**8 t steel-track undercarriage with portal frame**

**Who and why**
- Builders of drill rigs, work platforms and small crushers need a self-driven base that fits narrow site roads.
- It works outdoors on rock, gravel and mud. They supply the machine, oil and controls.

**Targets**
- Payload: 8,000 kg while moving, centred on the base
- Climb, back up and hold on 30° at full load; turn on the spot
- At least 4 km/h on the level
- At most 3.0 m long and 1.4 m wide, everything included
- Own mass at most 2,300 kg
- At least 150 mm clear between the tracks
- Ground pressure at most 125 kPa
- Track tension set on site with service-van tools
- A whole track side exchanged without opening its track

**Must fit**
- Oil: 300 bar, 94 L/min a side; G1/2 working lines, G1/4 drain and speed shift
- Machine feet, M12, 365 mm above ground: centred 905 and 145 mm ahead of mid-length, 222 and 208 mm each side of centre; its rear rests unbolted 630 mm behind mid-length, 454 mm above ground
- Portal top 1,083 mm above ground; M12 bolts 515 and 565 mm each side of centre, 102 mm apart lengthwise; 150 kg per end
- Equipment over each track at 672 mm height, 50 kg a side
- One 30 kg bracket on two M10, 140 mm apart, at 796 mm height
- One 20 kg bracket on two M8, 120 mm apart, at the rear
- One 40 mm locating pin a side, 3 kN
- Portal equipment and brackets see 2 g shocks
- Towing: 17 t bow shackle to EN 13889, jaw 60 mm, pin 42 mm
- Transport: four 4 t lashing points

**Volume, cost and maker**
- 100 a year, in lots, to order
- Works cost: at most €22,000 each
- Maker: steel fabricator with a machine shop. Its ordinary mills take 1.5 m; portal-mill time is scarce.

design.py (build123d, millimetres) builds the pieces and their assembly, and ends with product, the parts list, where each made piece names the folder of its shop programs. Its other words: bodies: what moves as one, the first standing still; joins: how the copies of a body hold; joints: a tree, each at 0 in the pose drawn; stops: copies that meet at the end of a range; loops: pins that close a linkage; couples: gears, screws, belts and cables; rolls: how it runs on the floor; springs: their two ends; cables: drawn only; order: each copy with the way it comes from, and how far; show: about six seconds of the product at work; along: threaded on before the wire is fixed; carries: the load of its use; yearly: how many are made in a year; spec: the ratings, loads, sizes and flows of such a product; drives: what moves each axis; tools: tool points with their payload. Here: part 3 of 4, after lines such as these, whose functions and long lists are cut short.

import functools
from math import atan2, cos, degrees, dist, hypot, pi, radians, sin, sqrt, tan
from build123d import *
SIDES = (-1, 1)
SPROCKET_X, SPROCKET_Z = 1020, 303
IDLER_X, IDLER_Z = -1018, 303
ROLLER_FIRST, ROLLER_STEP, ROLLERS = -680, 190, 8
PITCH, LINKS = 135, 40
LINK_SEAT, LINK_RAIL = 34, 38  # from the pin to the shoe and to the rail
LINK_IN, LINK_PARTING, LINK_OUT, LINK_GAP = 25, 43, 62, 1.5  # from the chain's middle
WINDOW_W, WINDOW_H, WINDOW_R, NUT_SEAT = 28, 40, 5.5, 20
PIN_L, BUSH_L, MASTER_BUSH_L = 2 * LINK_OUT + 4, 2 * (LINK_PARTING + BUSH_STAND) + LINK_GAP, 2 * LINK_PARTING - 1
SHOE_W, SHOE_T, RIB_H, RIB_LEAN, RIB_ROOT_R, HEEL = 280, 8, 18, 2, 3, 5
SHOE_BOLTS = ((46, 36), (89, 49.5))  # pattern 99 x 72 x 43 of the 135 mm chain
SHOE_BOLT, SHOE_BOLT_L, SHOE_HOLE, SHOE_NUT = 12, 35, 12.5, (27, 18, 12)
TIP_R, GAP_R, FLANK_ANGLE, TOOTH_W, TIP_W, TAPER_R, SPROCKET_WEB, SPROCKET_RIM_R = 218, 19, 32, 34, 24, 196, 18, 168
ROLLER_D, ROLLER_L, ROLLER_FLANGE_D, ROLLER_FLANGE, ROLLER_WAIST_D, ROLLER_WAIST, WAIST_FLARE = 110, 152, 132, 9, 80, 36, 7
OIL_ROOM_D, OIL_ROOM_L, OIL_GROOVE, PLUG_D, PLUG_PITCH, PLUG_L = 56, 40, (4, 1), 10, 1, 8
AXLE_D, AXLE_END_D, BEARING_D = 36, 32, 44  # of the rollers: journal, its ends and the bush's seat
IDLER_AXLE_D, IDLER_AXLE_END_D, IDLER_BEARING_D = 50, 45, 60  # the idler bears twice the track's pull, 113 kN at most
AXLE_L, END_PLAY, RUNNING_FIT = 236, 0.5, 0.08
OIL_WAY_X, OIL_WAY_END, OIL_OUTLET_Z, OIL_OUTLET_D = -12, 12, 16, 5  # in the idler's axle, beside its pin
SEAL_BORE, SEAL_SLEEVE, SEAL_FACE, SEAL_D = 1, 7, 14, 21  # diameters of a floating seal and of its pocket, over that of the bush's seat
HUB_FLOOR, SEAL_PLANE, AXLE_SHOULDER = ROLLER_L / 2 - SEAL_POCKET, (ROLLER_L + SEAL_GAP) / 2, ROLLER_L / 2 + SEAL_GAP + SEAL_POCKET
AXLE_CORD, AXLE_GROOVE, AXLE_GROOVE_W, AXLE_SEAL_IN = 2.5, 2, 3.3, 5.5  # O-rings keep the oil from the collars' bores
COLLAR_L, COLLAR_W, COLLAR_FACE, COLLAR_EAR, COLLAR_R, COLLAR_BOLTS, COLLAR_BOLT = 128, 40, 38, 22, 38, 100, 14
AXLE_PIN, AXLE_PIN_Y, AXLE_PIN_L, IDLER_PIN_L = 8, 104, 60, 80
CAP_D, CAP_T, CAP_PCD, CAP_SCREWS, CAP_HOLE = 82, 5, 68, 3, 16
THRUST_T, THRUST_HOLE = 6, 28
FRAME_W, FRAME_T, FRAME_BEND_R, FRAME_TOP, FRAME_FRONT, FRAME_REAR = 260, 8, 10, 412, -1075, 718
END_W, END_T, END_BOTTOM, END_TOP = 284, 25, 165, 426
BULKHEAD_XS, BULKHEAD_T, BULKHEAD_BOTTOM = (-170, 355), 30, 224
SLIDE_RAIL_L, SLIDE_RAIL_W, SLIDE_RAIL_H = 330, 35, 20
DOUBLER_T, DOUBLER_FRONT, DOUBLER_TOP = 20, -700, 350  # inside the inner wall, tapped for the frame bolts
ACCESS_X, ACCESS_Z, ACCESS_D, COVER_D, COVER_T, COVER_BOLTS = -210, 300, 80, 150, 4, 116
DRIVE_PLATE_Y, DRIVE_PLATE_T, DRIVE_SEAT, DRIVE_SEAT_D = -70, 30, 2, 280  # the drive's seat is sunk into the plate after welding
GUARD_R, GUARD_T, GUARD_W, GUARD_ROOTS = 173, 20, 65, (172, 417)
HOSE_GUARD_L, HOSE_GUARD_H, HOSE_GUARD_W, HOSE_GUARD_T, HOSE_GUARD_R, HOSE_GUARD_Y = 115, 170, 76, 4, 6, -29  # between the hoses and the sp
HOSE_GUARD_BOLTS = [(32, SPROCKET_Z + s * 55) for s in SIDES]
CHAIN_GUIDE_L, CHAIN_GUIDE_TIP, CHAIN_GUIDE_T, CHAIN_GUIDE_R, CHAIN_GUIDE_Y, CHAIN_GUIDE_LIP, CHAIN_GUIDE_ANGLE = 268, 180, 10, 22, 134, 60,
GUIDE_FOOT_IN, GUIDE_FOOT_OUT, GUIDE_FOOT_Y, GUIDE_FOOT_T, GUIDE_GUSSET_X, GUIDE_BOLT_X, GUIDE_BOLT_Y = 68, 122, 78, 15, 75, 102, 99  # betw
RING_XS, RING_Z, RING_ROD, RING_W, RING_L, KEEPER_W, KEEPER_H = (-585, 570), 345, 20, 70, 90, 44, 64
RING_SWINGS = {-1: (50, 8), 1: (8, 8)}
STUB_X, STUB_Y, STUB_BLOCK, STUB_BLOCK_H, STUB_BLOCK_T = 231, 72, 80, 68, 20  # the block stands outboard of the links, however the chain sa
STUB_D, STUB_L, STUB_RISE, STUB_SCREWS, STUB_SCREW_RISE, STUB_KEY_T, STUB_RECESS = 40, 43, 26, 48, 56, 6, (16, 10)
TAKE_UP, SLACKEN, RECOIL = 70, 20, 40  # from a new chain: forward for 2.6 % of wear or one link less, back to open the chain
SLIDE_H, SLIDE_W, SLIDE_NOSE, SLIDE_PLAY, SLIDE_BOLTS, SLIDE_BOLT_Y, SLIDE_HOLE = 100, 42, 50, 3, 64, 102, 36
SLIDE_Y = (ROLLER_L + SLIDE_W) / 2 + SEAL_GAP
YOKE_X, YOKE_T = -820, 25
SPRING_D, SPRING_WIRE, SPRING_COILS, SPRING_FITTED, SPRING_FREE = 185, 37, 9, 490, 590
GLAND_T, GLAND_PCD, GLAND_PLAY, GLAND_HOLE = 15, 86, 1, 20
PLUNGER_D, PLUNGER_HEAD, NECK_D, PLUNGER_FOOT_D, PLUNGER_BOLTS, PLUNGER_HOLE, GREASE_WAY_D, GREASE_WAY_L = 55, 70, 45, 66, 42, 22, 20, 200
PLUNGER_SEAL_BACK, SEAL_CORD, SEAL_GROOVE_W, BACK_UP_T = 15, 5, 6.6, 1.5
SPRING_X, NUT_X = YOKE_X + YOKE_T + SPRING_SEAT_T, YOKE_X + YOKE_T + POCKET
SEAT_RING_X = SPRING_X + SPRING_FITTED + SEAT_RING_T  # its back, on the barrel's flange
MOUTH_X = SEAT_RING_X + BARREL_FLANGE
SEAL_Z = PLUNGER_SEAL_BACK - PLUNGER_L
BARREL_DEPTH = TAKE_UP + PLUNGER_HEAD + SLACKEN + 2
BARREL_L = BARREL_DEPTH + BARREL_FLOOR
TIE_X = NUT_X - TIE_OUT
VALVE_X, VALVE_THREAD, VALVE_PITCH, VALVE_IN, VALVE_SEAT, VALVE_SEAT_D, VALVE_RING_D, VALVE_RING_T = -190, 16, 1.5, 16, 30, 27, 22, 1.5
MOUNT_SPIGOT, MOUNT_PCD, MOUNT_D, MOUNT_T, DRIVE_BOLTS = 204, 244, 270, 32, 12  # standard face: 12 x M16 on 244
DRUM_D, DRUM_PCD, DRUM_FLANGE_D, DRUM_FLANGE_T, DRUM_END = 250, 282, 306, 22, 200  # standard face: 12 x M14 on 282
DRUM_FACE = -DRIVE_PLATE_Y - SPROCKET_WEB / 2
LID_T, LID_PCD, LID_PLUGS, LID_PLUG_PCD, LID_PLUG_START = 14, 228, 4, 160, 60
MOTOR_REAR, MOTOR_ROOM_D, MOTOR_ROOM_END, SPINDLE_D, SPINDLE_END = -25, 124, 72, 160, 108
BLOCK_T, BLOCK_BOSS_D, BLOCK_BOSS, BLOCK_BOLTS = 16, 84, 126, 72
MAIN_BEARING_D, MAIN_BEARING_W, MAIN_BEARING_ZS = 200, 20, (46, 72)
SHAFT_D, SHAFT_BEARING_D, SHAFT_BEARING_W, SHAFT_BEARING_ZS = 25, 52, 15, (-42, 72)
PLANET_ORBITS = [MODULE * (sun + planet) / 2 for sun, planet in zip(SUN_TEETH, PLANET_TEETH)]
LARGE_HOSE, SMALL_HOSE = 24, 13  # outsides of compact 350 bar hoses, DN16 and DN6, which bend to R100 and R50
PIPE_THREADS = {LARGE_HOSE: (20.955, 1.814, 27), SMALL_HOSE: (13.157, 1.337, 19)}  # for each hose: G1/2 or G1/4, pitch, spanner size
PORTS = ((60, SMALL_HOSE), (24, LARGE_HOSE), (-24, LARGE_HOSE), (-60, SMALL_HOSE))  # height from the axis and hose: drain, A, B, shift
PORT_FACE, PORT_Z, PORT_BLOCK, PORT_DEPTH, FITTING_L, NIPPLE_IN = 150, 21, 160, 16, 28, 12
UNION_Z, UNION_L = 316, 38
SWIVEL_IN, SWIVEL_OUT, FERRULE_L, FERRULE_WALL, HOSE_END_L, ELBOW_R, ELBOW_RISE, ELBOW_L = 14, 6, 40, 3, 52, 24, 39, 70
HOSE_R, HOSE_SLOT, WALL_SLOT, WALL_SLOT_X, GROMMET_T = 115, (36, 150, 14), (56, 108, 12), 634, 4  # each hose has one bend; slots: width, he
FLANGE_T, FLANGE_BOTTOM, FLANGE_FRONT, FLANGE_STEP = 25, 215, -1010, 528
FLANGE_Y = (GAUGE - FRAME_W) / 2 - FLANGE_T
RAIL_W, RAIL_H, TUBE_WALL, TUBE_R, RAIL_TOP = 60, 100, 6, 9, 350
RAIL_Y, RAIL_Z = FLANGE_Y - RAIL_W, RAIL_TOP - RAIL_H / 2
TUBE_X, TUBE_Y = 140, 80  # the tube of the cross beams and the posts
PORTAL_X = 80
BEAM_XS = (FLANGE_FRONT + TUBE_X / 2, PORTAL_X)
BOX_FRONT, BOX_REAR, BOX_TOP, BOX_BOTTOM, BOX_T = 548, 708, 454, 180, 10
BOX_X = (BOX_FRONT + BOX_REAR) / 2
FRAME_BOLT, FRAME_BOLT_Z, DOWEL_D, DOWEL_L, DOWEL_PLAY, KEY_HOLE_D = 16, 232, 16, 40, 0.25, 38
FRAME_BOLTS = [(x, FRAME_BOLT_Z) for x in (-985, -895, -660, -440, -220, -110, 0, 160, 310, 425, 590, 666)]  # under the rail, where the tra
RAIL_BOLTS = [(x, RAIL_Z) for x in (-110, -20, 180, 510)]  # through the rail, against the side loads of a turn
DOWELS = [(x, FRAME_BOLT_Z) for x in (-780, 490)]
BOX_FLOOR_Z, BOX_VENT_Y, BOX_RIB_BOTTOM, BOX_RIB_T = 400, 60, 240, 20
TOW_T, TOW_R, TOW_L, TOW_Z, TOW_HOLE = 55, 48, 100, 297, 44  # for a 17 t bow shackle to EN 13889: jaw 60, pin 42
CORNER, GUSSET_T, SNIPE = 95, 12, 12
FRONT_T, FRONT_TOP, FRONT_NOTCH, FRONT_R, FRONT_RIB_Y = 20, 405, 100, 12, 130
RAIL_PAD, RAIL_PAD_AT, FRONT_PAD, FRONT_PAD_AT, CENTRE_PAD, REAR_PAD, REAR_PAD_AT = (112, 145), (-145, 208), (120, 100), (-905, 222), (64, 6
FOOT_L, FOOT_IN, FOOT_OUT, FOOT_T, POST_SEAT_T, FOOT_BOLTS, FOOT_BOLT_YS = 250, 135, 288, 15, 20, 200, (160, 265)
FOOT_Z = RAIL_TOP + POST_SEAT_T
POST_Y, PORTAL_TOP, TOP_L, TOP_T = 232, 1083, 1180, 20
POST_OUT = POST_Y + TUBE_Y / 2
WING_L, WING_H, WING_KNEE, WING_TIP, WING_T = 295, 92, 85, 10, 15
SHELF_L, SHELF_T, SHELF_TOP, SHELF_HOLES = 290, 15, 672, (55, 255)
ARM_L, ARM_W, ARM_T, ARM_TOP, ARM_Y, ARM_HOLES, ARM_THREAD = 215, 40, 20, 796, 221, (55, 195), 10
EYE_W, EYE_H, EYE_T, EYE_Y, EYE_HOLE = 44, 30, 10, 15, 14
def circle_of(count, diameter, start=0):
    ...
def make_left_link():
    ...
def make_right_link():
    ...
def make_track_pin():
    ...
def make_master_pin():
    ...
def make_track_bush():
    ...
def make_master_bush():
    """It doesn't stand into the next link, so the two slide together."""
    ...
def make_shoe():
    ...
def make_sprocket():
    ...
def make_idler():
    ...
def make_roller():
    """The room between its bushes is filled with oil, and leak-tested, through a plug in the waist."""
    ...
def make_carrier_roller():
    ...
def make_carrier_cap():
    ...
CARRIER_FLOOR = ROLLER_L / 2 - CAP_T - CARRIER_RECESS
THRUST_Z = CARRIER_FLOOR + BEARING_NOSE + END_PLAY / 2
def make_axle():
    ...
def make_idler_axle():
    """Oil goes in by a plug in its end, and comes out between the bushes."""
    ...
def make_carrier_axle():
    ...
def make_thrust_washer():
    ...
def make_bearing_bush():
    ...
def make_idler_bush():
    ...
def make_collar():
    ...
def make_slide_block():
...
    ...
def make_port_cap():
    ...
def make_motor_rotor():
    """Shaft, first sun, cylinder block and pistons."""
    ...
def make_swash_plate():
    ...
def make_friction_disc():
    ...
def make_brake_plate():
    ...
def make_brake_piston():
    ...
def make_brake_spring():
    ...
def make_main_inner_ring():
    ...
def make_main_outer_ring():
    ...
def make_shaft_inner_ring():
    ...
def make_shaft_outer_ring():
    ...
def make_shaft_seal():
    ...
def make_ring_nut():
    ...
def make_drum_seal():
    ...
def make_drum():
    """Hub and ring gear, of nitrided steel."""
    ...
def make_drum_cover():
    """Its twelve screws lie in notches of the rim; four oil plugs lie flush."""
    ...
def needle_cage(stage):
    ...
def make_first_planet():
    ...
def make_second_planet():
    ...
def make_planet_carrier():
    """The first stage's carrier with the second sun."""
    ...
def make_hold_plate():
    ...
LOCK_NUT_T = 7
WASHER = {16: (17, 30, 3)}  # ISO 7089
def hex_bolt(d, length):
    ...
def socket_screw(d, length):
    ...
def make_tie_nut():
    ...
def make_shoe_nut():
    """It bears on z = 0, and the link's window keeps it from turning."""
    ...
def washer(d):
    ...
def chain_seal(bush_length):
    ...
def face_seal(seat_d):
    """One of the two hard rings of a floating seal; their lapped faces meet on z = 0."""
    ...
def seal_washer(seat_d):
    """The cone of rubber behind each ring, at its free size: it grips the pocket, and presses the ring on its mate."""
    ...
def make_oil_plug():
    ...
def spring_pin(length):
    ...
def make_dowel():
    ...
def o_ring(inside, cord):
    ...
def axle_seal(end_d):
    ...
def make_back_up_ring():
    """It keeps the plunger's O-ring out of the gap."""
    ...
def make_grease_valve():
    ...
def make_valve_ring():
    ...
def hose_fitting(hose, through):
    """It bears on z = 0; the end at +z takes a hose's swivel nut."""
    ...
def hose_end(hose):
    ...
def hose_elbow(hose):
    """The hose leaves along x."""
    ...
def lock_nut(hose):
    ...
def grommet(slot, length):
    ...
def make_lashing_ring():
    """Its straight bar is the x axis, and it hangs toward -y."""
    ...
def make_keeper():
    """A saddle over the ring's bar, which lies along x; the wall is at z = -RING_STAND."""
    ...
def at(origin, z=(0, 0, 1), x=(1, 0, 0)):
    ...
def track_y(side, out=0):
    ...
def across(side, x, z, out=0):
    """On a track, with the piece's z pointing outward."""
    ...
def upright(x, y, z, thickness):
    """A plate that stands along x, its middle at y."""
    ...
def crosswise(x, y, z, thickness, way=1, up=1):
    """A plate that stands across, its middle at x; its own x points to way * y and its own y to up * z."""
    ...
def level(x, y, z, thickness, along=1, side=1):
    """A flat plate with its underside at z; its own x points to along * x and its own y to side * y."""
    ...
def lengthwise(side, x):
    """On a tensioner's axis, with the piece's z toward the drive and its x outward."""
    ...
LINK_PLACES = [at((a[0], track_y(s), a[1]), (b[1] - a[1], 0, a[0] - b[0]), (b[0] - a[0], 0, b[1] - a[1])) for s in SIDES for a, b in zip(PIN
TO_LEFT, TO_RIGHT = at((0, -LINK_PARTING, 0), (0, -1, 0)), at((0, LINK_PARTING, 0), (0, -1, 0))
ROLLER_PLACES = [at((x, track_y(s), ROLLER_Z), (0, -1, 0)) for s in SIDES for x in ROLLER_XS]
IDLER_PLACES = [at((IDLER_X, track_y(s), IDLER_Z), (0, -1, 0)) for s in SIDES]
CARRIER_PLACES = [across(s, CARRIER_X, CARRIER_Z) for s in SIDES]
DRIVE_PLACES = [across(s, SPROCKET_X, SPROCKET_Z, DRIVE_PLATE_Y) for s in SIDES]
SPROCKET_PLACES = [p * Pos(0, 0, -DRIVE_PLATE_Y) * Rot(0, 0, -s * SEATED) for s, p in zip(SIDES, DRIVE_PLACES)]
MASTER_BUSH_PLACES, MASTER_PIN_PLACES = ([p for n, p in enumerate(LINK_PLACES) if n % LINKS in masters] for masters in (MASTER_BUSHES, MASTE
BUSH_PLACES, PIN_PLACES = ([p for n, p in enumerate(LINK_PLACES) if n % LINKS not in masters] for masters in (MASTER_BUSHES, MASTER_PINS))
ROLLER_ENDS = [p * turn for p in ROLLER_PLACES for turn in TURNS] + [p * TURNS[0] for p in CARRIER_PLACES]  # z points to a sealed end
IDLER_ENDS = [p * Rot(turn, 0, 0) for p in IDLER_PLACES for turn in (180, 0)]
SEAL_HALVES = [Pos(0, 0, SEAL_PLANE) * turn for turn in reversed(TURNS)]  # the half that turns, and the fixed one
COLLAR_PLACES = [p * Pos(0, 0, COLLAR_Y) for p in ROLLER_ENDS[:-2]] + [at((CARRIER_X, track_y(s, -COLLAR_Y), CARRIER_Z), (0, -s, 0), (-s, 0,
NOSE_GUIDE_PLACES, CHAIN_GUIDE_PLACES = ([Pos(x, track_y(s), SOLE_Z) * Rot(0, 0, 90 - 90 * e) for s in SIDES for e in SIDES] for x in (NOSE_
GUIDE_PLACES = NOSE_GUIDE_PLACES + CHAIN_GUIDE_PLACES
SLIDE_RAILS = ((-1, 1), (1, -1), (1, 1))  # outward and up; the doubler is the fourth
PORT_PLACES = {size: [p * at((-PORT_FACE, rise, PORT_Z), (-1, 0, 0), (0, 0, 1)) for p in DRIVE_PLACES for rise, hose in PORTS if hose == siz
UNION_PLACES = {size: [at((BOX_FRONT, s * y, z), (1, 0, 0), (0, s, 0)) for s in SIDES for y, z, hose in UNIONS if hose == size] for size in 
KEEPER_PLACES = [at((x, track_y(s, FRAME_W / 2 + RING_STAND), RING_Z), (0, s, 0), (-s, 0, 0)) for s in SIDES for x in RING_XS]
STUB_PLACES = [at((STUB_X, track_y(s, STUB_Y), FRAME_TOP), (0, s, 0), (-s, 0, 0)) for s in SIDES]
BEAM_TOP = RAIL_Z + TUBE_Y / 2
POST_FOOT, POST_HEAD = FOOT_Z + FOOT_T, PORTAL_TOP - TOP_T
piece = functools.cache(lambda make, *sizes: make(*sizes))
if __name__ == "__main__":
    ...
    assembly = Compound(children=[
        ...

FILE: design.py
        *[at((FRAME_REAR + END_T + HOSE_GUARD_T, track_y(s, y), z), (1, 0, 0), (0, 1, 0)) * piece(hex_bolt, 8, 20) for s in SIDES for y, z in HOSE_GUARD_BOLTS],  # Guard bolt
        *[p * piece(make_stub_block) for p in STUB_PLACES],  # Stub block
        *[p * Pos(0, STUB_RISE, STUB_BLOCK_T) * piece(make_stub) for p in STUB_PLACES],  # Stub
        *[p * Pos(0, 0, STUB_BLOCK_T) * piece(make_stub_key) for p in STUB_PLACES],  # Stub key
        *[p * Pos(x, y, STUB_BLOCK_T + STUB_KEY_T) * piece(socket_screw, 8, 20) for p in STUB_PLACES for x, y in STUB_KEY_SCREWS],  # Key screw
        *[p * piece(make_keeper) for p in KEEPER_PLACES],  # Ring keeper
        *[p * Rot(-swing, 0, 0) * piece(make_lashing_ring) for p, swing in zip(KEEPER_PLACES, RING_SWINGS[-1] + RING_SWINGS[1])],  # Lashing ring
        *[across(s, ACCESS_X, ACCESS_Z, FRAME_W / 2) * piece(make_access_cover) for s in SIDES],  # Access cover
        *[across(s, ACCESS_X, ACCESS_Z + e * COVER_BOLTS / 2, FRAME_W / 2 + COVER_T) * piece(hex_bolt, 8, 12) for s in SIDES for e in SIDES],  # Cover bolt
        *[p * piece(make_nose_guide) for p in NOSE_GUIDE_PLACES],  # Nose guide
        *[p * piece(make_chain_guide) for p in CHAIN_GUIDE_PLACES],  # Chain guide
        *[p * level(0, 0, -GUIDE_FOOT_T, GUIDE_FOOT_T, e) * piece(make_guide_foot) for p in GUIDE_PLACES for e in SIDES],  # Guide foot
        *[p * crosswise(e * GUIDE_GUSSET_X, 0, 0, CHAIN_GUIDE_T) * piece(make_nose_gusset) for p in NOSE_GUIDE_PLACES for e in SIDES],  # Nose gusset
        *[p * crosswise(e * GUIDE_GUSSET_X, 0, 0, CHAIN_GUIDE_T) * piece(make_guide_gusset) for p in CHAIN_GUIDE_PLACES for e in SIDES],  # Guide gusset
        *[p * at((e * GUIDE_BOLT_X, GUIDE_BOLT_Y, -GUIDE_FOOT_T), (0, 0, -1)) * piece(socket_screw, 16, 35) for p in GUIDE_PLACES for e in SIDES],  # Guide bolt
        # centre frame
        *[upright(0, s * (FLANGE_Y + FLANGE_T / 2), 0, FLANGE_T) * piece(make_flange_plate) for s in SIDES],  # Flange plate
        *[at((FLANGE_FRONT, s * (RAIL_Y + RAIL_W / 2), RAIL_Z), (1, 0, 0), (0, s, 0)) * piece(make_rail) for s in SIDES],  # Rail
        *[at((x, RAIL_Y, RAIL_Z), (0, -1, 0)) * piece(make_cross_beam) for x in BEAM_XS],  # Cross beam
        crosswise(BOX_FRONT + BOX_T / 2, 0, 0, BOX_T) * make_front_web(),  # Front web-1
        crosswise(BOX_REAR - BOX_T / 2, 0, 0, BOX_T) * make_rear_web(),  # Rear web-1
        Pos(0, 0, BOX_INSIDE_TOP) * make_box_top(),  # Box top-1
        Pos(BOX_X, 0, BOX_FLOOR_Z) * make_box_floor(),  # Box floor-1
        upright(BOX_X, 0, 0, BOX_RIB_T) * make_box_rib(),  # Box rib-1
        upright(BOX_REAR, 0, TOW_Z, TOW_T) * make_tow_lug(),  # Tow lug-1
        *[level(x + TUBE_X / 2, s * RAIL_Y, RAIL_Z - TUBE_Y / 2 + TUBE_R, GUSSET_T, 1, -s) * piece(make_corner_gusset) for s in SIDES for x in BEAM_XS],  # Corner gusset
        crosswise(FLANGE_FRONT - FRONT_T / 2, 0, 0, FRONT_T) * make_front_plate(),  # Front plate-1
        *[upright(FLANGE_FRONT, s * FRONT_RIB_Y, BEAM_TOP, GUSSET_T) * piece(make_front_rib) for s in SIDES],  # Front rib
        *[Pos(RAIL_PAD_AT[0], s * RAIL_PAD_AT[1], RAIL_TOP) * piece(make_rail_pad) for s in SIDES],  # Rail pad
        *[Pos(FRONT_PAD_AT[0], s * FRONT_PAD_AT[1], RAIL_TOP) * piece(make_front_pad) for s in SIDES],  # Front pad
        Pos(PORTAL_X - CENTRE_PAD[0] / 2 + 4, 0, BEAM_TOP) * make_centre_pad(),  # Centre pad-1
        Pos(*REAR_PAD_AT, BOX_TOP) * make_rear_pad(),  # Rear pad-1
        *[level(PORTAL_X, 0, RAIL_TOP, POST_SEAT_T, s, s) * piece(make_post_seat) for s in SIDES],  # Post seat
        *[at((x, s * (FLANGE_Y + 3), z), (0, s, 0)) * piece(make_dowel) for s in SIDES for x, z in DOWELS],  # Frame dowel
        *[at((x, s * y, z), (0, -s, 0)) * piece(washer, FRAME_BOLT) for s in SIDES for y, row in ((FLANGE_Y, FRAME_BOLTS), (FLANGE_Y - TUBE_WALL, RAIL_BOLTS)) for x, z in row],  # Frame washer
        *[at((x, s * (FLANGE_Y - WASHER[FRAME_BOLT][2]), z), (0, -s, 0)) * piece(hex_bolt, FRAME_BOLT, 55) for s in SIDES for x, z in FRAME_BOLTS],  # Frame bolt
        *[at((x, s * (FLANGE_Y - TUBE_WALL - WASHER[FRAME_BOLT][2]), z), (0, -s, 0)) * piece(hex_bolt, FRAME_BOLT, 60) for s in SIDES for x, z in RAIL_BOLTS],  # Rail bolt
        # portal
        *[level(PORTAL_X, 0, FOOT_Z, FOOT_T, s, s) * piece(make_foot) for s in SIDES],  # Foot
        *[Pos(PORTAL_X, s * POST_Y, POST_FOOT) * piece(make_post) for s in SIDES],  # Post
        Pos(PORTAL_X, 0, POST_HEAD) * make_top_plate(),  # Top plate-1
        *[crosswise(PORTAL_X, s * POST_OUT, POST_HEAD, WING_T, s, -1) * piece(make_wing) for s in SIDES],  # Wing
        *[level(PORTAL_X, s * POST_OUT, SHELF_TOP - SHELF_T, SHELF_T, s, s) * piece(make_shelf) for s in SIDES],  # Shelf
        *[crosswise(PORTAL_X + 25, s * POST_OUT, SHELF_TOP - SHELF_T, GUSSET_T, s, -1) * piece(make_shelf_rib) for s in SIDES],  # Shelf rib
        *[upright(PORTAL_X + TUBE_X / 2, s * (POST_Y - 14), POST_FOOT, GUSSET_T) * piece(make_foot_rib) for s in SIDES],  # Foot rib
        Pos(PORTAL_X + TUBE_X / 2, ARM_Y, ARM_TOP - ARM_T) * make_arm(),  # Arm-1
        crosswise(PORTAL_X + TUBE_X / 2 - 15, EYE_Y, POST_HEAD, EYE_T) * make_eye(),  # Eye-1
        *[Pos(PORTAL_X + e * FOOT_BOLTS / 2, s * y, POST_FOOT) * piece(washer, 16) for s in SIDES for e in SIDES for y in FOOT_BOLT_YS],  # Foot washer
        *[Pos(PORTAL_X + e * FOOT_BOLTS / 2, s * y, POST_FOOT + WASHER[16][2]) * piece(socket_screw, 16, 35) for s in SIDES for e in SIDES for y in FOOT_BOLT_YS],  # Foot screw
        # rollers and idlers
        *[p * piece(make_roller) for p in ROLLER_PLACES],  # Roller
        *[p * piece(make_idler) for p in IDLER_PLACES],  # Idler
        *[p * piece(make_carrier_roller) for p in CARRIER_PLACES],  # Carrier roller
        *[p * piece(make_axle) for p in ROLLER_PLACES],  # Axle
        *[p * piece(make_idler_axle) for p in IDLER_PLACES],  # Idler axle
        *[p * piece(make_carrier_axle) for p in CARRIER_PLACES],  # Carrier axle
        *[p * Pos(0, 0, HUB_FLOOR) * piece(make_bearing_bush) for p in ROLLER_ENDS],  # Bearing bush
        *[p * Pos(0, 0, CARRIER_FLOOR) * piece(make_bearing_bush) for p in CARRIER_PLACES],  # Bearing bush
        *[p * Pos(0, 0, HUB_FLOOR) * piece(make_idler_bush) for p in IDLER_ENDS],  # Idler bush
        *[p * half * piece(face_seal, BEARING_D) for p in ROLLER_ENDS for half in SEAL_HALVES],  # Face seal
        *[p * half * piece(seal_washer, BEARING_D) for p in ROLLER_ENDS for half in SEAL_HALVES],  # Seal washer
        *[p * half * piece(face_seal, IDLER_BEARING_D) for p in IDLER_ENDS for half in SEAL_HALVES],  # Idler face seal
        *[p * half * piece(seal_washer, IDLER_BEARING_D) for p in IDLER_ENDS for half in SEAL_HALVES],  # Idler seal washer

        *[p * Pos(0, 0, AXLE_SHOULDER + AXLE_SEAL_IN) * piece(axle_seal, AXLE_END_D) for p in ROLLER_ENDS],  # Axle seal
        *[p * Pos(0, 0, AXLE_SHOULDER + AXLE_SEAL_IN) * piece(axle_seal, IDLER_AXLE_END_D) for p in IDLER_ENDS],  # Idler axle seal
        *[p * at((ROLLER_WAIST_D / 2 - 1, 0, 0), (1, 0, 0), (0, 1, 0)) * piece(make_oil_plug) for p in ROLLER_PLACES],  # Oil plug
        *[p * Pos(0, 0, ROLLER_L / 2) * piece(make_oil_plug) for p in CARRIER_PLACES],  # Oil plug
        *[p * Pos(OIL_WAY_X, 0, AXLE_L / 2) * piece(make_oil_plug) for p in IDLER_PLACES],  # Oil plug
        *[p * piece(make_collar) for p in COLLAR_PLACES],  # Collar
        *[p * Pos(0, 0, AXLE_PIN_Y) * Rot(90, 0, 0) * piece(spring_pin, AXLE_PIN_L) for p in ROLLER_ENDS],  # Axle pin
        *[p * Pos(0, 0, AXLE_PIN_Y) * Rot(90, 0, 0) * piece(spring_pin, IDLER_PIN_L) for p in IDLER_ENDS],  # Idler pin
        *[p * at((e * COLLAR_BOLTS / 2, COLLAR_FACE - COLLAR_EAR, 0), (0, -1, 0)) * piece(socket_screw, 14, 40) for p in COLLAR_PLACES[:-2] for e in SIDES],  # Roller screw
        *[p * at((e * COLLAR_BOLTS / 2, COLLAR_FACE - COLLAR_EAR, 0), (0, -1, 0)) * piece(socket_screw, 14, 45) for p in COLLAR_PLACES[-2:] for e in SIDES],  # Carrier screw
        *[p * Pos(0, 0, THRUST_Z) * piece(make_thrust_washer) for p in CARRIER_PLACES],  # Thrust washer
        *[p * Pos(0, 0, THRUST_Z + THRUST_T) * piece(hex_bolt, 12, 20) for p in CARRIER_PLACES],  # Thrust bolt
        *[p * Pos(0, 0, ROLLER_L / 2 - CAP_T) * piece(make_carrier_cap) for p in CARRIER_PLACES],  # Carrier cap
        *[p * Pos(x, y, ROLLER_L / 2) * piece(socket_screw, 6, 12) for p in CARRIER_PLACES for x, y in circle_of(CAP_SCREWS, CAP_PCD)],  # Cap screw
        # tensioners
        *[p * Pos(0, 0, SLIDE_Y) * piece(make_slide_block) for p in IDLER_ENDS],  # Slide block
        *[lengthwise(s, YOKE_X) * piece(make_yoke) for s in SIDES],  # Yoke
        *[lengthwise(s, YOKE_X + YOKE_T) * Pos(a * SLIDE_BOLT_Y, b * SLIDE_BOLTS / 2) * piece(socket_screw, 16, 50) for s in SIDES for a in SIDES for b in SIDES],  # Yoke screw
        *[lengthwise(s, YOKE_X + YOKE_T) * piece(make_spring_seat) for s in SIDES],  # Spring seat
        *[lengthwise(s, YOKE_X) * at((x, y, 0), (0, 0, -1)) * piece(socket_screw, 10, 40) for s in SIDES for x, y in SEAT_SCREWS],  # Seat screw
        *[lengthwise(s, SPRING_X) * piece(make_recoil_spring) for s in SIDES],  # Recoil spring
        *[lengthwise(s, SEAT_RING_X) * piece(make_seat_ring) for s in SIDES],  # Seat ring
        *[lengthwise(s, TIE_X) * piece(make_tie_rod) for s in SIDES],  # Tie rod
        *[lengthwise(s, NUT_X) * Rot(180, 0, 0) * piece(make_tie_nut) for s in SIDES],  # Tie nut
        *[lengthwise(s, MOUTH_X) * piece(make_barrel) for s in SIDES],  # Barrel
        *[lengthwise(s, MOUTH_X) * Rot(0, 0, turn) * piece(make_gland) for s in SIDES for turn in (90 - 90 * s, 90 + 90 * s)],  # Gland
        *[lengthwise(s, MOUTH_X + GLAND_T) * Pos(x, y) * piece(socket_screw, 10, 30) for s in SIDES for x, y in GLAND_SCREWS],  # Barrel bolt
        *[lengthwise(s, BULKHEAD_XS[0]) * piece(make_plunger) for s in SIDES],  # Plunger
        *[lengthwise(s, BULKHEAD_XS[0] + SEAL_Z) * piece(o_ring, PLUNGER_D - 2 * SEAL_CORD, SEAL_CORD) for s in SIDES],  # Plunger seal
        *[lengthwise(s, BULKHEAD_XS[0] + SEAL_Z) * piece(make_back_up_ring) for s in SIDES],  # Back-up ring
        *[lengthwise(s, BULKHEAD_XS[0] + BULKHEAD_T) * Pos(0, e * PLUNGER_BOLTS / 2) * piece(hex_bolt, 12, 45) for s in SIDES for e in SIDES],  # Plunger bolt
        *[across(s, VALVE_X, IDLER_Z, VALVE_SEAT) * piece(make_valve_ring) for s in SIDES],  # Valve ring
        *[across(s, VALVE_X, IDLER_Z, VALVE_SEAT + VALVE_RING_T) * piece(make_grease_valve) for s in SIDES],  # Grease valve
        # drives
        *[p * piece(make_drive_housing) for p in DRIVE_PLACES],  # Drive housing
        *[p * Pos(0, 0, DRIVE_PLATE_Y) * piece(make_drum) for p in SPROCKET_PLACES],  # Drum
        *[p * piece(make_valve_block) for p in DRIVE_PLACES],  # Valve block
        *[p * Pos(*CAP_AT, MOTOR_REAR - BLOCK_T - CAP_RISE) * piece(make_port_cap) for p in DRIVE_PLACES],  # Port cap
        *[p * piece(make_motor_rotor) for p in DRIVE_PLACES],  # Motor rotor
        *[p * piece(make_swash_plate) for p in DRIVE_PLACES],  # Swash plate
        *[p * Pos(0, 0, BRAKE_START + (2 * k + 1) * BRAKE_DISC_T) * piece(make_friction_disc) for p in DRIVE_PLACES for k in range(BRAKE_DISCS)],  # Friction disc
        *[p * Pos(0, 0, BRAKE_START + 2 * k * BRAKE_DISC_T) * piece(make_brake_plate) for p in DRIVE_PLACES for k in range(BRAKE_DISCS)],  # Brake plate
        *[p * piece(make_brake_piston) for p in DRIVE_PLACES],  # Brake piston
        *[p * piece(make_brake_spring) for p in DRIVE_PLACES],  # Brake spring
        *[p * Pos(0, 0, z) * piece(make_shaft_inner_ring) for p in DRIVE_PLACES for z in SHAFT_BEARING_ZS],  # Shaft inner ring
        *[p * Pos(0, 0, z) * piece(make_shaft_outer_ring) for p in DRIVE_PLACES for z in SHAFT_BEARING_ZS],  # Shaft outer ring
        *[p * piece(make_shaft_seal) for p in DRIVE_PLACES],  # Shaft seal
        *[p * Pos(0, 0, z) * piece(make_main_inner_ring) for p in DRIVE_PLACES for z in MAIN_BEARING_ZS],  # Main inner ring
        *[p * Pos(0, 0, z) * piece(make_main_outer_ring) for p in DRIVE_PLACES for z in MAIN_BEARING_ZS],  # Main outer ring
        *[p * piece(make_ring_nut) for p in DRIVE_PLACES],  # Ring nut
        *[p * piece(make_drum_seal) for p in DRIVE_PLACES],  # Drum seal
        *[p * Pos(x, y) * piece(make_first_planet) for p in DRIVE_PLACES for x, y in circle_of(3, 2 * PLANET_ORBITS[0], 60)],  # First planet
        *[p * Pos(x, y) * piece(make_second_planet) for p in DRIVE_PLACES for x, y in circle_of(3, 2 * PLANET_ORBITS[1])],  # Second planet
        *[p * Pos(x, y) * piece(needle_cage, 0) for p in DRIVE_PLACES for x, y in circle_of(3, 2 * PLANET_ORBITS[0], 60)],  # First needle cage
        *[p * Pos(x, y) * piece(needle_cage, 1) for p in DRIVE_PLACES for x, y in circle_of(3, 2 * PLANET_ORBITS[1])],  # Second needle cage
        *[p * piece(make_planet_carrier) for p in DRIVE_PLACES],  # Planet carrier
        *[p * piece(make_hold_plate) for p in DRIVE_PLACES],  # Hold plate
        *[p * Pos(0, 0, DRIVE_PLATE_Y) * piece(make_drum_cover) for p in SPROCKET_PLACES],  # Drum cover
        *[p * Pos(x, y, DRIVE_PLATE_Y + DRUM_END + LID_T - 8) * piece(socket_screw, 8, 20) for p in SPROCKET_PLACES for x, y in LID_SCREWS],  # Drum screw
        *[p * at((x, y, MOTOR_REAR - BLOCK_T), (0, 0, -1)) * piece(socket_screw, 10, 35) for p in DRIVE_PLACES for x, y in BLOCK_SCREWS],  # Block screw
        *[p * Pos(x, y, HOLD_Z + HOLD_T - 8) * piece(socket_screw, 8, 14) for p in DRIVE_PLACES for x, y in circle_of(3, 2 * PLANET_ORBITS[1])],  # Hold screw
        *[p * at((x, y, DRIVE_SEAT - DRIVE_PLATE_T), (0, 0, -1)) * piece(socket_screw, 16, 50) for p in DRIVE_PLACES for x, y in circle_of(DRIVE_BOLTS, MOUNT_PCD)],  # Drive screw
        *[p * piece(make_sprocket) for p in SPROCKET_PLACES],  # Sprocket
        *[p * Pos(x, y, SPROCKET_WEB / 2) * piece(socket_screw, 14, 40) for p in SPROCKET_PLACES for x, y in circle_of(DRIVE_BOLTS, DRUM_PCD)],  # Sprocket screw
        *[p * piece(hose_fitting, LARGE_HOSE, NIPPLE_IN) for p in PORT_PLACES[LARGE_HOSE]],  # Large nipple
        *[p * piece(hose_fitting, SMALL_HOSE, NIPPLE_IN) for p in PORT_PLACES[SMALL_HOSE]],  # Small nipple
        *[p * Pos(0, 0, FITTING_L) * piece(hose_end, LARGE_HOSE) for p in PORT_PLACES[LARGE_HOSE]],  # Large hose end
        *[p * Pos(0, 0, FITTING_L) * piece(hose_end, SMALL_HOSE) for p in PORT_PLACES[SMALL_HOSE]],  # Small hose end
        *[p * Rot(180, 0, 0) * piece(hose_fitting, LARGE_HOSE, UNION_L) for p in UNION_PLACES[LARGE_HOSE]],  # Large union
        *[p * Rot(180, 0, 0) * piece(hose_fitting, SMALL_HOSE, UNION_L) for p in UNION_PLACES[SMALL_HOSE]],  # Small union
        *[p * Pos(0, 0, BOX_T) * piece(lock_nut, LARGE_HOSE) for p in UNION_PLACES[LARGE_HOSE]],  # Large lock nut
        *[p * Pos(0, 0, BOX_T) * piece(lock_nut, SMALL_HOSE) for p in UNION_PLACES[SMALL_HOSE]],  # Small lock nut
        *[p * Pos(0, 0, UNION_L) * piece(hose_elbow, LARGE_HOSE) for p in UNION_PLACES[LARGE_HOSE]],  # Large elbow
        *[p * Pos(0, 0, UNION_L) * piece(hose_elbow, SMALL_HOSE) for p in UNION_PLACES[SMALL_HOSE]],  # Small elbow
        *[crosswise(FRAME_REAR + END_T / 2, track_y(s, HOSE_Y), SPROCKET_Z, END_T) * piece(grommet, HOSE_SLOT, END_T) for s in SIDES],  # Grommet
        *[at((WALL_SLOT_X, s * FLANGE_Y, UNION_Z), (0, s, 0)) * piece(grommet, WALL_SLOT, FLANGE_T + FRAME_T + DOUBLER_T) for s in SIDES],  # Wall grommet
        # tracks
        *[p * TO_LEFT * piece(make_left_link) for p in LINK_PLACES],  # Left link
        *[p * TO_RIGHT * piece(make_right_link) for p in LINK_PLACES],  # Right link
        *[p * Rot(90, 0, 0) * piece(make_track_bush) for p in BUSH_PLACES],  # Track bush
        *[p * Rot(90, 0, 0) * piece(make_master_bush) for p in MASTER_BUSH_PLACES],  # Master bush
        *[p * Pos(PITCH, 0, 0) * Rot(90, 0, 0) * piece(make_track_pin) for p in PIN_PLACES],  # Track pin
        *[p * Pos(PITCH, 0, 0) * Rot(90, 0, 0) * piece(make_master_pin) for p in MASTER_PIN_PLACES],  # Master pin
        *[p * at((PITCH, e * LINK_PARTING, 0), (0, e, 0)) * piece(chain_seal, BUSH_L) for p in PIN_PLACES for e in SIDES],  # Chain seal
        *[p * at((PITCH, e * LINK_PARTING, 0), (0, e, 0)) * piece(chain_seal, MASTER_BUSH_L) for p in MASTER_PIN_PLACES for e in SIDES],  # Master seal
        *[p * piece(make_shoe) for p in LINK_PLACES],  # Shoe
        *[p * Pos(x, e * y, LINK_SEAT + SHOE_T) * piece(hex_bolt, SHOE_BOLT, SHOE_BOLT_L) for p in LINK_PLACES for x, y in SHOE_BOLTS for e in SIDES],  # Shoe bolt
        *[p * Pos(x, e * y, NUT_SEAT) * piece(make_shoe_nut) for p in LINK_PLACES for x, y in SHOE_BOLTS for e in SIDES],  # Shoe nut
    ])

# ================================================================ the product
GREY, BLACK = "#46505c paint", "#383736 paint"
DRIVE = "hydraulic travel drive: two-speed axial piston motor 50/30 cm3, 300 bar, with spring brake and planetary reducer 51.4:1, 11700 N m"
LASHING = "weld-on lashing point 4 t"
ROLLER_SEAL, IDLER_SEAL = (f"floating face seal {d + SEAL_BORE} x {d + SEAL_FACE} x {d + SEAL_D}, 21 fitted and 24 free: two lapped rings of chilled iron, 62 HRC, on NBR cones" for d in (BEARING_D, IDLER_BEARING_D))


def made(material, finish, *names):
    return {name: {"folder": name.lower().replace(" ", "_"), "material": material, "finish": finish} for name in names}


def drive_part(material, finish, *names, **more):
    return {name: {"bought": DRIVE, "material": material, "finish": finish, **more} for name in names}


def tapped(d, pitch, start, end, male=False):
    return {"male": male, "d": d, "pitch": pitch, "from": list(start), "to": list(end)}


def fitting(name, hose, *spans, male=True):
    """spans: from where to where along z it has its thread."""
    d, pitch, _ = PIPE_THREADS[hose]
    return {"bought": name, "material": "steel", "finish": "zinc steel", "threads": [tapped(d, pitch, (0, 0, start), (0, 0, end), male) for start, end in spans]}


PIECES = {
    **made("mild steel S235", GREY, "Left channel", "Right channel", "Hose guard", "Access cover", "Stub block", "Stub key"),
    **made("structural steel S355", GREY, "Sole", "Doubler", "End plate", "Bulkhead", "Slide rail", "Roller seat", "Keeper backing", "Hood", "Nose plate", "Nose rib",
           "Left drive plate", "Right drive plate", "Guard band", "Stripper", "Top gusset", "Chain guide", "Nose guide", "Guide foot", "Guide gusset", "Nose gusset",
           "Flange plate", "Rail", "Cross beam", "Front web", "Rear web", "Box top", "Box floor", "Box rib", "Tow lug", "Corner gusset", "Front plate", "Front rib",
           "Rail pad", "Front pad", "Centre pad", "Rear pad", "Post seat", "Foot", "Post", "Top plate", "Wing", "Shelf", "Shelf rib", "Foot rib", "Arm", "Eye"),
    **made("alloy steel 42CrMo4", BLACK, "Left link", "Right link", "Shoe", "Sprocket", "Idler"),
    **made("alloy steel 42CrMo4", "steel", "Track bush", "Master bush", "Axle", "Idler axle", "Carrier axle", "Tie rod"),
    **made("steel C45", "steel", "Track pin", "Master pin", "Thrust washer"),
    **made("steel C45", BLACK, "Roller", "Carrier roller", "Collar", "Slide block", "Spring seat", "Seat ring", "Barrel"),
    **made("steel C45", "chrome", "Plunger"),
    **made("steel C45", "zinc steel", "Stub"),
    **made("structural steel S355", BLACK, "Yoke", "Gland", "Carrier cap"),
    **made("phosphor bronze", "bronze", "Bearing bush", "Idler bush"),
    **made("spring steel", BLACK, "Recoil spring"),
    **drive_part("ductile iron", BLACK, "Drum cover"),
    **drive_part("ductile iron", BLACK, "Valve block", threads=[tapped(*PIPE_THREADS[LARGE_HOSE][:2], (*CAP_AT, MOTOR_REAR - BLOCK_T - CAP_RISE), (*CAP_AT, MOTOR_REAR - BLOCK_T - CAP_RISE + 14))]),
    **drive_part("alloy steel 42CrMo4", BLACK, "Drive housing", threads=[tapped(16, 2, (x, y, 0), (x, y, 26)) for x, y in circle_of(DRIVE_BOLTS, MOUNT_PCD)]
                 + [tapped(*PIPE_THREADS[hose][:2], (-PORT_FACE, rise, PORT_Z), (PORT_DEPTH - PORT_FACE, rise, PORT_Z)) for rise, hose in PORTS]
                 + [tapped(10, 1.5, (x, y, MOTOR_REAR), (x, y, MOTOR_REAR + 22)) for x, y in BLOCK_SCREWS]
                 + [tapped(8, 1.25, (x, y, HOLD_Z), (x, y, HOLD_Z - 16)) for x, y in circle_of(3, 2 * PLANET_ORBITS[1])]
                 + [tapped(SPINDLE_D, 2, (0, 0, SPINDLE_END), (0, 0, MAIN_BEARING_ZS[1] + MAIN_BEARING_W - 2), True)]),
    **drive_part("steel", "steel", "Ring nut", threads=[tapped(SPINDLE_D, 2, (0, 0, SPINDLE_END - 2), (0, 0, MAIN_BEARING_ZS[1] + MAIN_BEARING_W))]),
    **drive_part("steel", BLACK, "Drum screw", threads=[tapped(8, 1.25, (0, 0, 0), (0, 0, -20), True)]),
    **drive_part("steel", BLACK, "Block screw", threads=[tapped(10, 1.5, (0, 0, 0), (0, 0, -35), True)]),
    **drive_part("steel", BLACK, "Hold screw", threads=[tapped(8, 1.25, (0, 0, 0), (0, 0, -14), True)]),
    **drive_part("alloy steel 42CrMo4", BLACK, "Drum", threads=[tapped(14, 2, (x, y, DRUM_FACE), (x, y, DRUM_FACE - DRUM_FLANGE_T)) for x, y in circle_of(DRIVE_BOLTS, DRUM_PCD)]
                 + [tapped(8, 1.25, (x, y, DRUM_END), (x, y, DRUM_END - 20)) for x, y in LID_SCREWS]),
    **drive_part("steel", "steel", "Motor rotor", "Swash plate", "Brake plate", "Brake piston", "Brake spring", "Shaft inner ring", "Shaft outer ring", "Main inner ring", "Main outer ring",
                 "Drum seal", "First planet", "Second planet", "First needle cage", "Second needle cage", "Planet carrier", "Hold plate"),
    **drive_part("sintered bronze", "bronze", "Friction disc"),
    **drive_part("rubber NBR", "black rubber", "Shaft seal"),
    **drive_part("HDPE", "white plastic", "Port cap", threads=[tapped(*PIPE_THREADS[LARGE_HOSE][:2], (0, 0, 0), (0, 0, 10), True)]),
    "Ring keeper": {"bought": LASHING, "material": "structural steel S355", "finish": GREY},
    "Lashing ring": {"bought": LASHING, "material": "steel", "finish": GREY},
    "Chain seal": {"bought": "track joint seal, a pair of conical spring washers 23 x 35", "material": "spring steel", "finish": "blackened steel"},
    "Master seal": {"bought": "master joint seal, a pair of conical spring washers 23 x 35 with a spacer", "material": "spring steel", "finish": "blackened steel"},
    "Face seal": {"bought": ROLLER_SEAL, "material": "cast iron", "finish": "steel"},
    "Seal washer": {"bought": ROLLER_SEAL, "material": "rubber NBR", "finish": "black rubber"},
    "Idler face seal": {"bought": IDLER_SEAL, "material": "cast iron", "finish": "steel"},
    "Idler seal washer": {"bought": IDLER_SEAL, "material": "rubber NBR", "finish": "black rubber"},
    "Oil plug": {"bought": "taper plug DIN 906 M10 x 1, with sealant", "material": "steel", "finish": "zinc steel", "threads": [tapped(PLUG_D, PLUG_PITCH, (0, 0, 0), (0, 0, -PLUG_L), True)]},
    "Shoe nut": {"bought": "rectangular track nut M12, class 12", "material": "steel", "finish": BLACK, "threads": [tapped(SHOE_BOLT, 1.75, (0, 0, 0), (0, 0, -SHOE_NUT[2]))]},
    "Axle pin": {"bought": "spring pin ISO 8752 8 x 60", "material": "spring steel", "finish": "blackened steel"},
    "Idler pin": {"bought": "spring pin ISO 8752 8 x 80", "material": "spring steel", "finish": "blackened steel"},
    "Frame dowel": {"bought": "ISO2338 16x40"},
    "Axle seal": {"bought": "ORING 27x2.5", "material": "rubber NBR"},
    "Idler axle seal": {"bought": "ORING 40x2.5", "material": "rubber NBR"},
    "Plunger seal": {"bought": "ORING 45x5", "material": "rubber NBR"},
    "Back-up ring": {"bought": "split back-up ring 46.8 x 55 x 1.5", "material": "PTFE", "finish": "white plastic", "flexible": True},
    "Grease valve": {"bought": "track adjuster grease valve M16 x 1.5", "material": "steel", "finish": "zinc steel", "threads": [tapped(VALVE_THREAD, VALVE_PITCH, (0, 0, 0), (0, 0, -VALVE_IN), True)]},
    "Valve ring": {"bought": "sealing ring DIN 7603 A 16 x 22 x 1.5, soft copper", "material": "copper", "finish": "copper"},
    **{name: {"bought": f"edge protector for hoses, 4 mm, for a slot {slot[0]} x {slot[1]}", "material": "rubber NBR", "finish": "black rubber"} for name, slot in (("Grommet", HOSE_SLOT), ("Wall grommet", WALL_SLOT))},
    **{f"{size} {name}": part for size, hose, thread in (("Large", LARGE_HOSE, "G1/2"), ("Small", SMALL_HOSE, "G1/4")) for name, part in {
        "nipple": fitting(f"hose nipple {thread} with ED seal and 60 degree cone, 350 bar", hose, (0, -NIPPLE_IN), (NIPPLE_IN, FITTING_L)),
        "union": fitting(f"bulkhead union {thread} with 60 degree cones, 350 bar", hose, (0, -UNION_L)),
        "lock nut": fitting(f"bulkhead lock nut {thread}", hose, (0, LOCK_NUT_T), male=False),
        "hose end": fitting(f"straight swivel hose end {thread} with crimped ferrule, 350 bar", hose, (-SWIVEL_IN, 0), male=False),
        "elbow": fitting(f"90 degree swivel hose end {thread} with crimped ferrule, 350 bar", hose, (-SWIVEL_IN, 0), male=False)}.items()},
    # screws are class 10.9, those of the shoes 12.9; all but the cover's go in with thread locker
    **{name: {"bought": size, "finish": BLACK} for name, size in {
        "Shoe bolt": "ISO4017 M12x35", "Roller screw": "ISO4762 M14x40", "Carrier screw": "ISO4762 M14x45", "Sprocket screw": "ISO4762 M14x40", "Drive screw": "ISO4762 M16x50",
        "Yoke screw": "ISO4762 M16x50", "Foot screw": "ISO4762 M16x35", "Frame bolt": "ISO4017 M16x55", "Rail bolt": "ISO4017 M16x60", "Guide bolt": "ISO4762 M16x35", "Thrust bolt": "ISO4017 M12x20",
        "Barrel bolt": "ISO4762 M10x30", "Plunger bolt": "ISO4017 M12x45", "Cover bolt": "ISO4017 M8x12", "Guard bolt": "ISO4017 M8x20", "Key screw": "ISO4762 M8x20", "Cap screw": "ISO4762 M6x12",
        "Seat screw": "ISO4762 M10x40", "Tie nut": "ISO7040 M24"}.items()},
    "Frame washer": {"bought": "ISO7089 M16"},
    "Foot washer": {"bought": "ISO7089 M16"},
}

BODIES, JOINS, JOINTS, LOOPS, COUPLES, STOPS, DRIVES, SPRINGS, CABLES, ORDER = {"frame": []}, [], [], [], [], [], [], [], [], []
X, Y, Z = Vector(1, 0, 0), Vector(0, 1, 0), Vector(0, 0, 1)
AXIS = [0, -1, 0]  # wheels turn about it when the base goes toward its idlers
NAMES = ("left", "right")
LINK_SWING = (-12, 44)
SEATED_LINK = LINKS - 3  # its bush lies in a gap of the sprocket, and the chain is counted from it


def copies(name, index=0, count=1):
    """The index-th lot of count copies."""
    return [f"{name}-{index * count + k + 1}" for k in range(count)]


def copy(name, index=0):
    return copies(name, index)[0]


def put(names, way=None, travel=60):
    names = [names] if isinstance(names, str) else list(names)
    return {"put": names, "from": list(way), "travel": travel} if way else {"put": names}


def group(name, *steps):
    return {"group": name, "steps": list(steps)}


def join(kind, one, *others):
    JOINS.extend([one, other, kind] for other in others)


def hinge(name, on, parts, origin, axis=AXIS, **more):
    BODIES[name] = parts
    JOINTS.append({"name": name, "type": "hinge", "on": on, "moves": name, "at": list(origin), "axis": axis, **more})


def slide(name, on, parts, origin, travel, **more):
    BODIES[name] = parts
    JOINTS.append({"name": name, "type": "slide", "on": on, "moves": name, "at": list(origin), "axis": [1, 0, 0], "range": travel, **more})


def welded(name, way, *onto, travel=60):
    """MAG fillet welds."""
    join("weld", name, *onto)
    return put(name, way, travel)


def centre_frame():
    rails, beams, flanges = copies("Rail", 0, 2), copies("Cross beam", 0, 2), copies("Flange plate", 0, 2)
    steps = [put(rails[0]), *(welded(beam, Y, rails[0]) for beam in beams), welded(rails[1], Y, *beams), welded("Front web-1", X, *rails), welded("Box floor-1", X, "Front web-1")]
    steps += [welded("Box rib-1", X, "Front web-1", "Box floor-1"), welded("Rear web-1", X, "Box floor-1", "Box rib-1")]
    steps += [welded(flanges[i], Y * s, rails[i], "Front web-1", "Rear web-1", "Box floor-1") for i, s in enumerate(SIDES)]
    steps += [welded("Box top-1", Z, "Front web-1", "Rear web-1", *flanges), welded("Tow lug-1", X, "Rear web-1"), welded("Rear pad-1", Z, "Box top-1"), welded("Centre pad-1", Z, beams[1]),
              welded("Front plate-1", -X, *rails, *flanges)]
    for i in range(2):
        steps += [welded(rib, X, rails[i], beam) for rib, beam in zip(copies("Corner gusset", i, 2), beams)]
        steps.append(welded(copy("Front rib", i), Z, "Front plate-1", beams[0]))
        steps += [welded(copy(name, i), Z, rails[i]) for name in ("Rail pad", "Front pad", "Post seat")]
    for i, side in enumerate(SIDES):
        dowels = copies("Frame dowel", i, len(DOWELS))
        join("press", flanges[i], *dowels)
        steps.append(put(dowels, Y * side))
    ORDER.extend(steps)


def side_frame(i, side):
    out, channel, end, drive_plate = Y * side, copy(f"{NAMES[i].title()} channel"), copy("End plate", i), copy(f"{NAMES[i].title()} drive plate")
    doubler, band = copy("Doubler", i), copy("Guard band", i)
    steps = [put(channel), *(welded(rail, -X, channel, travel=SLIDE_RAIL_L + 10) for rail in copies("Slide rail", i, len(SLIDE_RAILS)))]
    steps += [welded(part, -Z, channel, travel=220) for part in (copy("Roller seat", i), *copies("Keeper backing", i, len(RING_XS)), *copies("Bulkhead", i, 2), doubler, *copies("Sole", i, 2))]
    join("weld", doubler, *copies("Bulkhead", i, 2))
    steps += [welded(end, X, channel, doubler), welded(drive_plate, X, end), welded(band, -out, drive_plate, end, travel=GUARD_W + 10), welded(copy("Stripper", i), X, end, drive_plate),
              welded(copy("Top gusset", i), Z, end, band, drive_plate)]
    steps += [welded(copy("Hood", i), Z, channel), welded(copy("Stub block", i), Z, channel), welded(copy("Nose plate", i), out, channel)]
    steps += [welded(rib, out, copy("Nose plate", i)) for rib in copies("Nose rib", i, 2)]
    for k in range(len(RING_XS)):
        keeper, eye = copy("Ring keeper", 2 * i + k), copy("Lashing ring", 2 * i + k)
        join("weld", keeper, channel)
        steps.append(put([keeper, eye], out))
        hinge(f"{NAMES[i]} ring {k + 1}", "frame", [eye], KEEPER_PLACES[2 * i + k].position, [side, 0, 0], slack=True)
    washers, low = copies("Frame washer", i, len(FRAME_BOLTS + RAIL_BOLTS)), len(FRAME_BOLTS)
    ORDER.extend([group(f"{NAMES[i]} frame", *steps), put(f"@{NAMES[i]} frame", out)])
    ORDER.extend({"put": names, "path": [list(out * -70), [0, 0, -150]]} for names in (washers[:low], copies("Frame bolt", i, low)))
    ORDER.extend({"put": names, "path": [list(out * -200), [0, 0, 250]]} for names in (washers[low:], copies("Rail bolt", i, len(RAIL_BOLTS))))
    ORDER.extend([put(copy("Stub", i), out), put(copy("Stub key", i), Z), put(copies("Key screw", i, 2), out, 25)])


ROLLER_END, IDLER_END = ("Bearing bush", "Face seal", "Seal washer", "Axle seal", "Axle pin", "Collar"), ("Idler bush", "Idler face seal", "Idler seal washer", "Idler axle seal", "Idler pin", "Slide block")


def hub(wheel, axle, names, ends):
    """The steps that build a wheel on its axle, what turns with it and what stands. ends: the number of each sealed end, and the way it looks."""
    bushing, sealing, turning, standing, pins = [], [], [wheel], [axle], []
    for n, way in ends:
        bush, _, _, o_ring, pin, holder = (copy(name, n) for name in names)
        rings, washers = (copies(name, n, 2) for name in names[1:3])
        join("press", wheel, bush, washers[0])
        join("press", holder, washers[1])
        join("press", axle, o_ring)  # stretched into its groove
        join("press", pin, holder, axle)
        bushing.append(put(bush, way, 80))
        sealing += [*(put(half, way) for half in zip(rings, washers)), put(o_ring, way), put(holder, way)]
        turning += [bush, rings[0], washers[0]]
        standing += [rings[1], washers[1], o_ring, pin, holder]
        pins.append(pin)
    return [put(wheel), *bushing, put(axle, ends[0][1], AXLE_L), *sealing, put(pins, Z, 100)], turning, standing


def rollers(i, side):
    """Each wheel is leak-tested with air and filled with oil before its plug goes in."""
    for n in range(i * ROLLERS, (i + 1) * ROLLERS):
        steps, turning, _ = hub(copy("Roller", n), copy("Axle", n), ROLLER_END, [(2 * n, Y), (2 * n + 1, -Y)])
        hinge(f"{NAMES[i]} roller {n % ROLLERS + 1}", "frame", [*turning, copy("Oil plug", n)], ROLLER_PLACES[n].position)
        ORDER.extend([group(f"roller {n + 1}", *steps, put(copy("Oil plug", n), X, 30)), put(f"@roller {n + 1}", -Z, 100)])
    ORDER.append(put(copies("Roller screw", i, 4 * ROLLERS), -Z, 45))

    out, wheel, n = Y * side, copy("Carrier roller", i), len(ROLLER_PLACES)
    bush, cap, plug, screws = copy("Bearing bush", len(ROLLER_ENDS) + i), copy("Carrier cap", i), copy("Oil plug", n + i), copies("Cap screw", i, CAP_SCREWS)
    steps, turning, _ = hub(wheel, copy("Carrier axle", i), ROLLER_END, [(2 * n + i, -out)])
    join("press", wheel, bush)
    hinge(f"{NAMES[i]} carrier roller", "frame", [*turning, bush, cap, plug, *screws], CARRIER_PLACES[i].position)
    # the cap goes on with flange sealant
    ORDER.append(group(f"{NAMES[i]} carrier", steps[0], put(bush, out, 100), *steps[1:], put(copy("Thrust washer", i), out), put(copy("Thrust bolt", i), out), put(cap, out), put(screws, out, 20), put(plug, out, 20)))
    ORDER.extend([put(f"@{NAMES[i]} carrier", Z, 100), put(copies("Carrier screw", i, 2), Z, 50)])


def tensioner(i, side):
    name, origin, out, plug = NAMES[i], IDLER_PLACES[i].position, Y * side, copy("Oil plug", len(ROLLER_PLACES + CARRIER_PLACES) + i)
    yoke, seat, spring, seat_ring, rod, tie_nut, barrel, plunger, seal, back_up = (
        copy(p, i) for p in ("Yoke", "Spring seat", "Recoil spring", "Seat ring", "Tie rod", "Tie nut", "Barrel", "Plunger", "Plunger seal", "Back-up ring"))
    glands, gland_screws, yoke_screws, seat_screws = (copies(p, i, count) for p, count in (("Gland", 2), ("Barrel bolt", len(GLAND_SCREWS)), ("Yoke screw", 4), ("Seat screw", len(SEAT_SCREWS))))
    steps, turning, standing = hub(copy("Idler", i), copy("Idler axle", i), IDLER_END, [(2 * i, Y), (2 * i + 1, -Y)])
    join("press", barrel, seat_ring)
    slide(f"{name} adjuster", "frame", [barrel, *glands, *gland_screws, seat_ring, rod, tie_nut], origin, [-TAKE_UP, SLACKEN], holds_by="load")  # the grease in the barrel holds it
    slide(f"{name} recoil", f"{name} adjuster", [yoke, seat, *standing, plug, *yoke_screws, *seat_screws], origin, [0, RECOIL])
    hinge(f"{name} idler", f"{name} recoil", turning, origin)
    STOPS.extend([*({"joint": f"{name} adjuster", "at": end, "between": [glands[0], plunger]} for end in (-TAKE_UP, SLACKEN)),
                  {"joint": f"{name} recoil", "at": 0, "between": [seat, tie_nut]}, {"joint": f"{name} recoil", "at": RECOIL, "between": [seat, rod]}])
    SPRINGS.append({"copy": spring, "from": [f"{name} recoil", [SPRING_X, track_y(side), IDLER_Z]], "to": [f"{name} adjuster", [SPRING_X + SPRING_FITTED, track_y(side), IDLER_Z]]})
    ORDER.append(group(f"{name} idler", *steps, put(plug, -Y, 20)))
    ORDER.append(group(f"{name} plunger", put(plunger), {"put": [back_up], "in_place": "opened"}, put(seal, -X)))
    # a press holds the spring at its fitted length while the nut goes on
    ORDER.append(group(f"{name} tensioner", put(barrel), put(seat_ring, -X, BARREL_L), put(rod, -X, 80), put(spring, -X, SPRING_FITTED + 20), put(seat, -X, 100), put(tie_nut, -X), put(yoke, -X),
                       put(seat_screws, -X, 45), put(f"@{name} plunger", X, BARREL_DEPTH), put(glands[0], Z), put(glands[1], -Z), put(gland_screws, X, 35), put(f"@{name} idler", -X), put(yoke_screws, X, 55)))
    ORDER.extend([put(f"@{name} tensioner", -X, BULKHEAD_XS[0] - FRAME_FRONT + 20), {"put": copies("Plunger bolt", i, 2), "path": [[60, 0, 0], [0, 0, -200]]}, put(copy("Valve ring", i), out, 120),
                  put(copy("Grease valve", i), out, 140), put(copy("Access cover", i), out), put(copies("Cover bolt", i, 2), out, 20)])

def hose_way(side, port_z, union):
    """Points and directions: straight from the drive through the end plate, round one bend through the frame's wall, and straight to the elbow."""
    (union_y, z, _), out, a = union, Y * side, radians(60)
    x, climb = BOX_FRONT + UNION_L + ELBOW_RISE, z - port_z
    return [((SPROCKET_X - PORT_FACE - FITTING_L - HOSE_END_L, track_y(side, HOSE_Y), port_z), -X),
            ((x + HOSE_R, track_y(side, HOSE_Y), port_z + climb / 5), (Z * climb / 140 - X).normalized()),
            ((x + HOSE_R * (1 - sin(a)), track_y(side, HOSE_Y - HOSE_R * (1 - cos(a))), z), -X * cos(a) - out * sin(a)),
            ((x, track_y(side, HOSE_Y - HOSE_R), z), -out), ((x, side * (union_y + ELBOW_L), z), -out)]
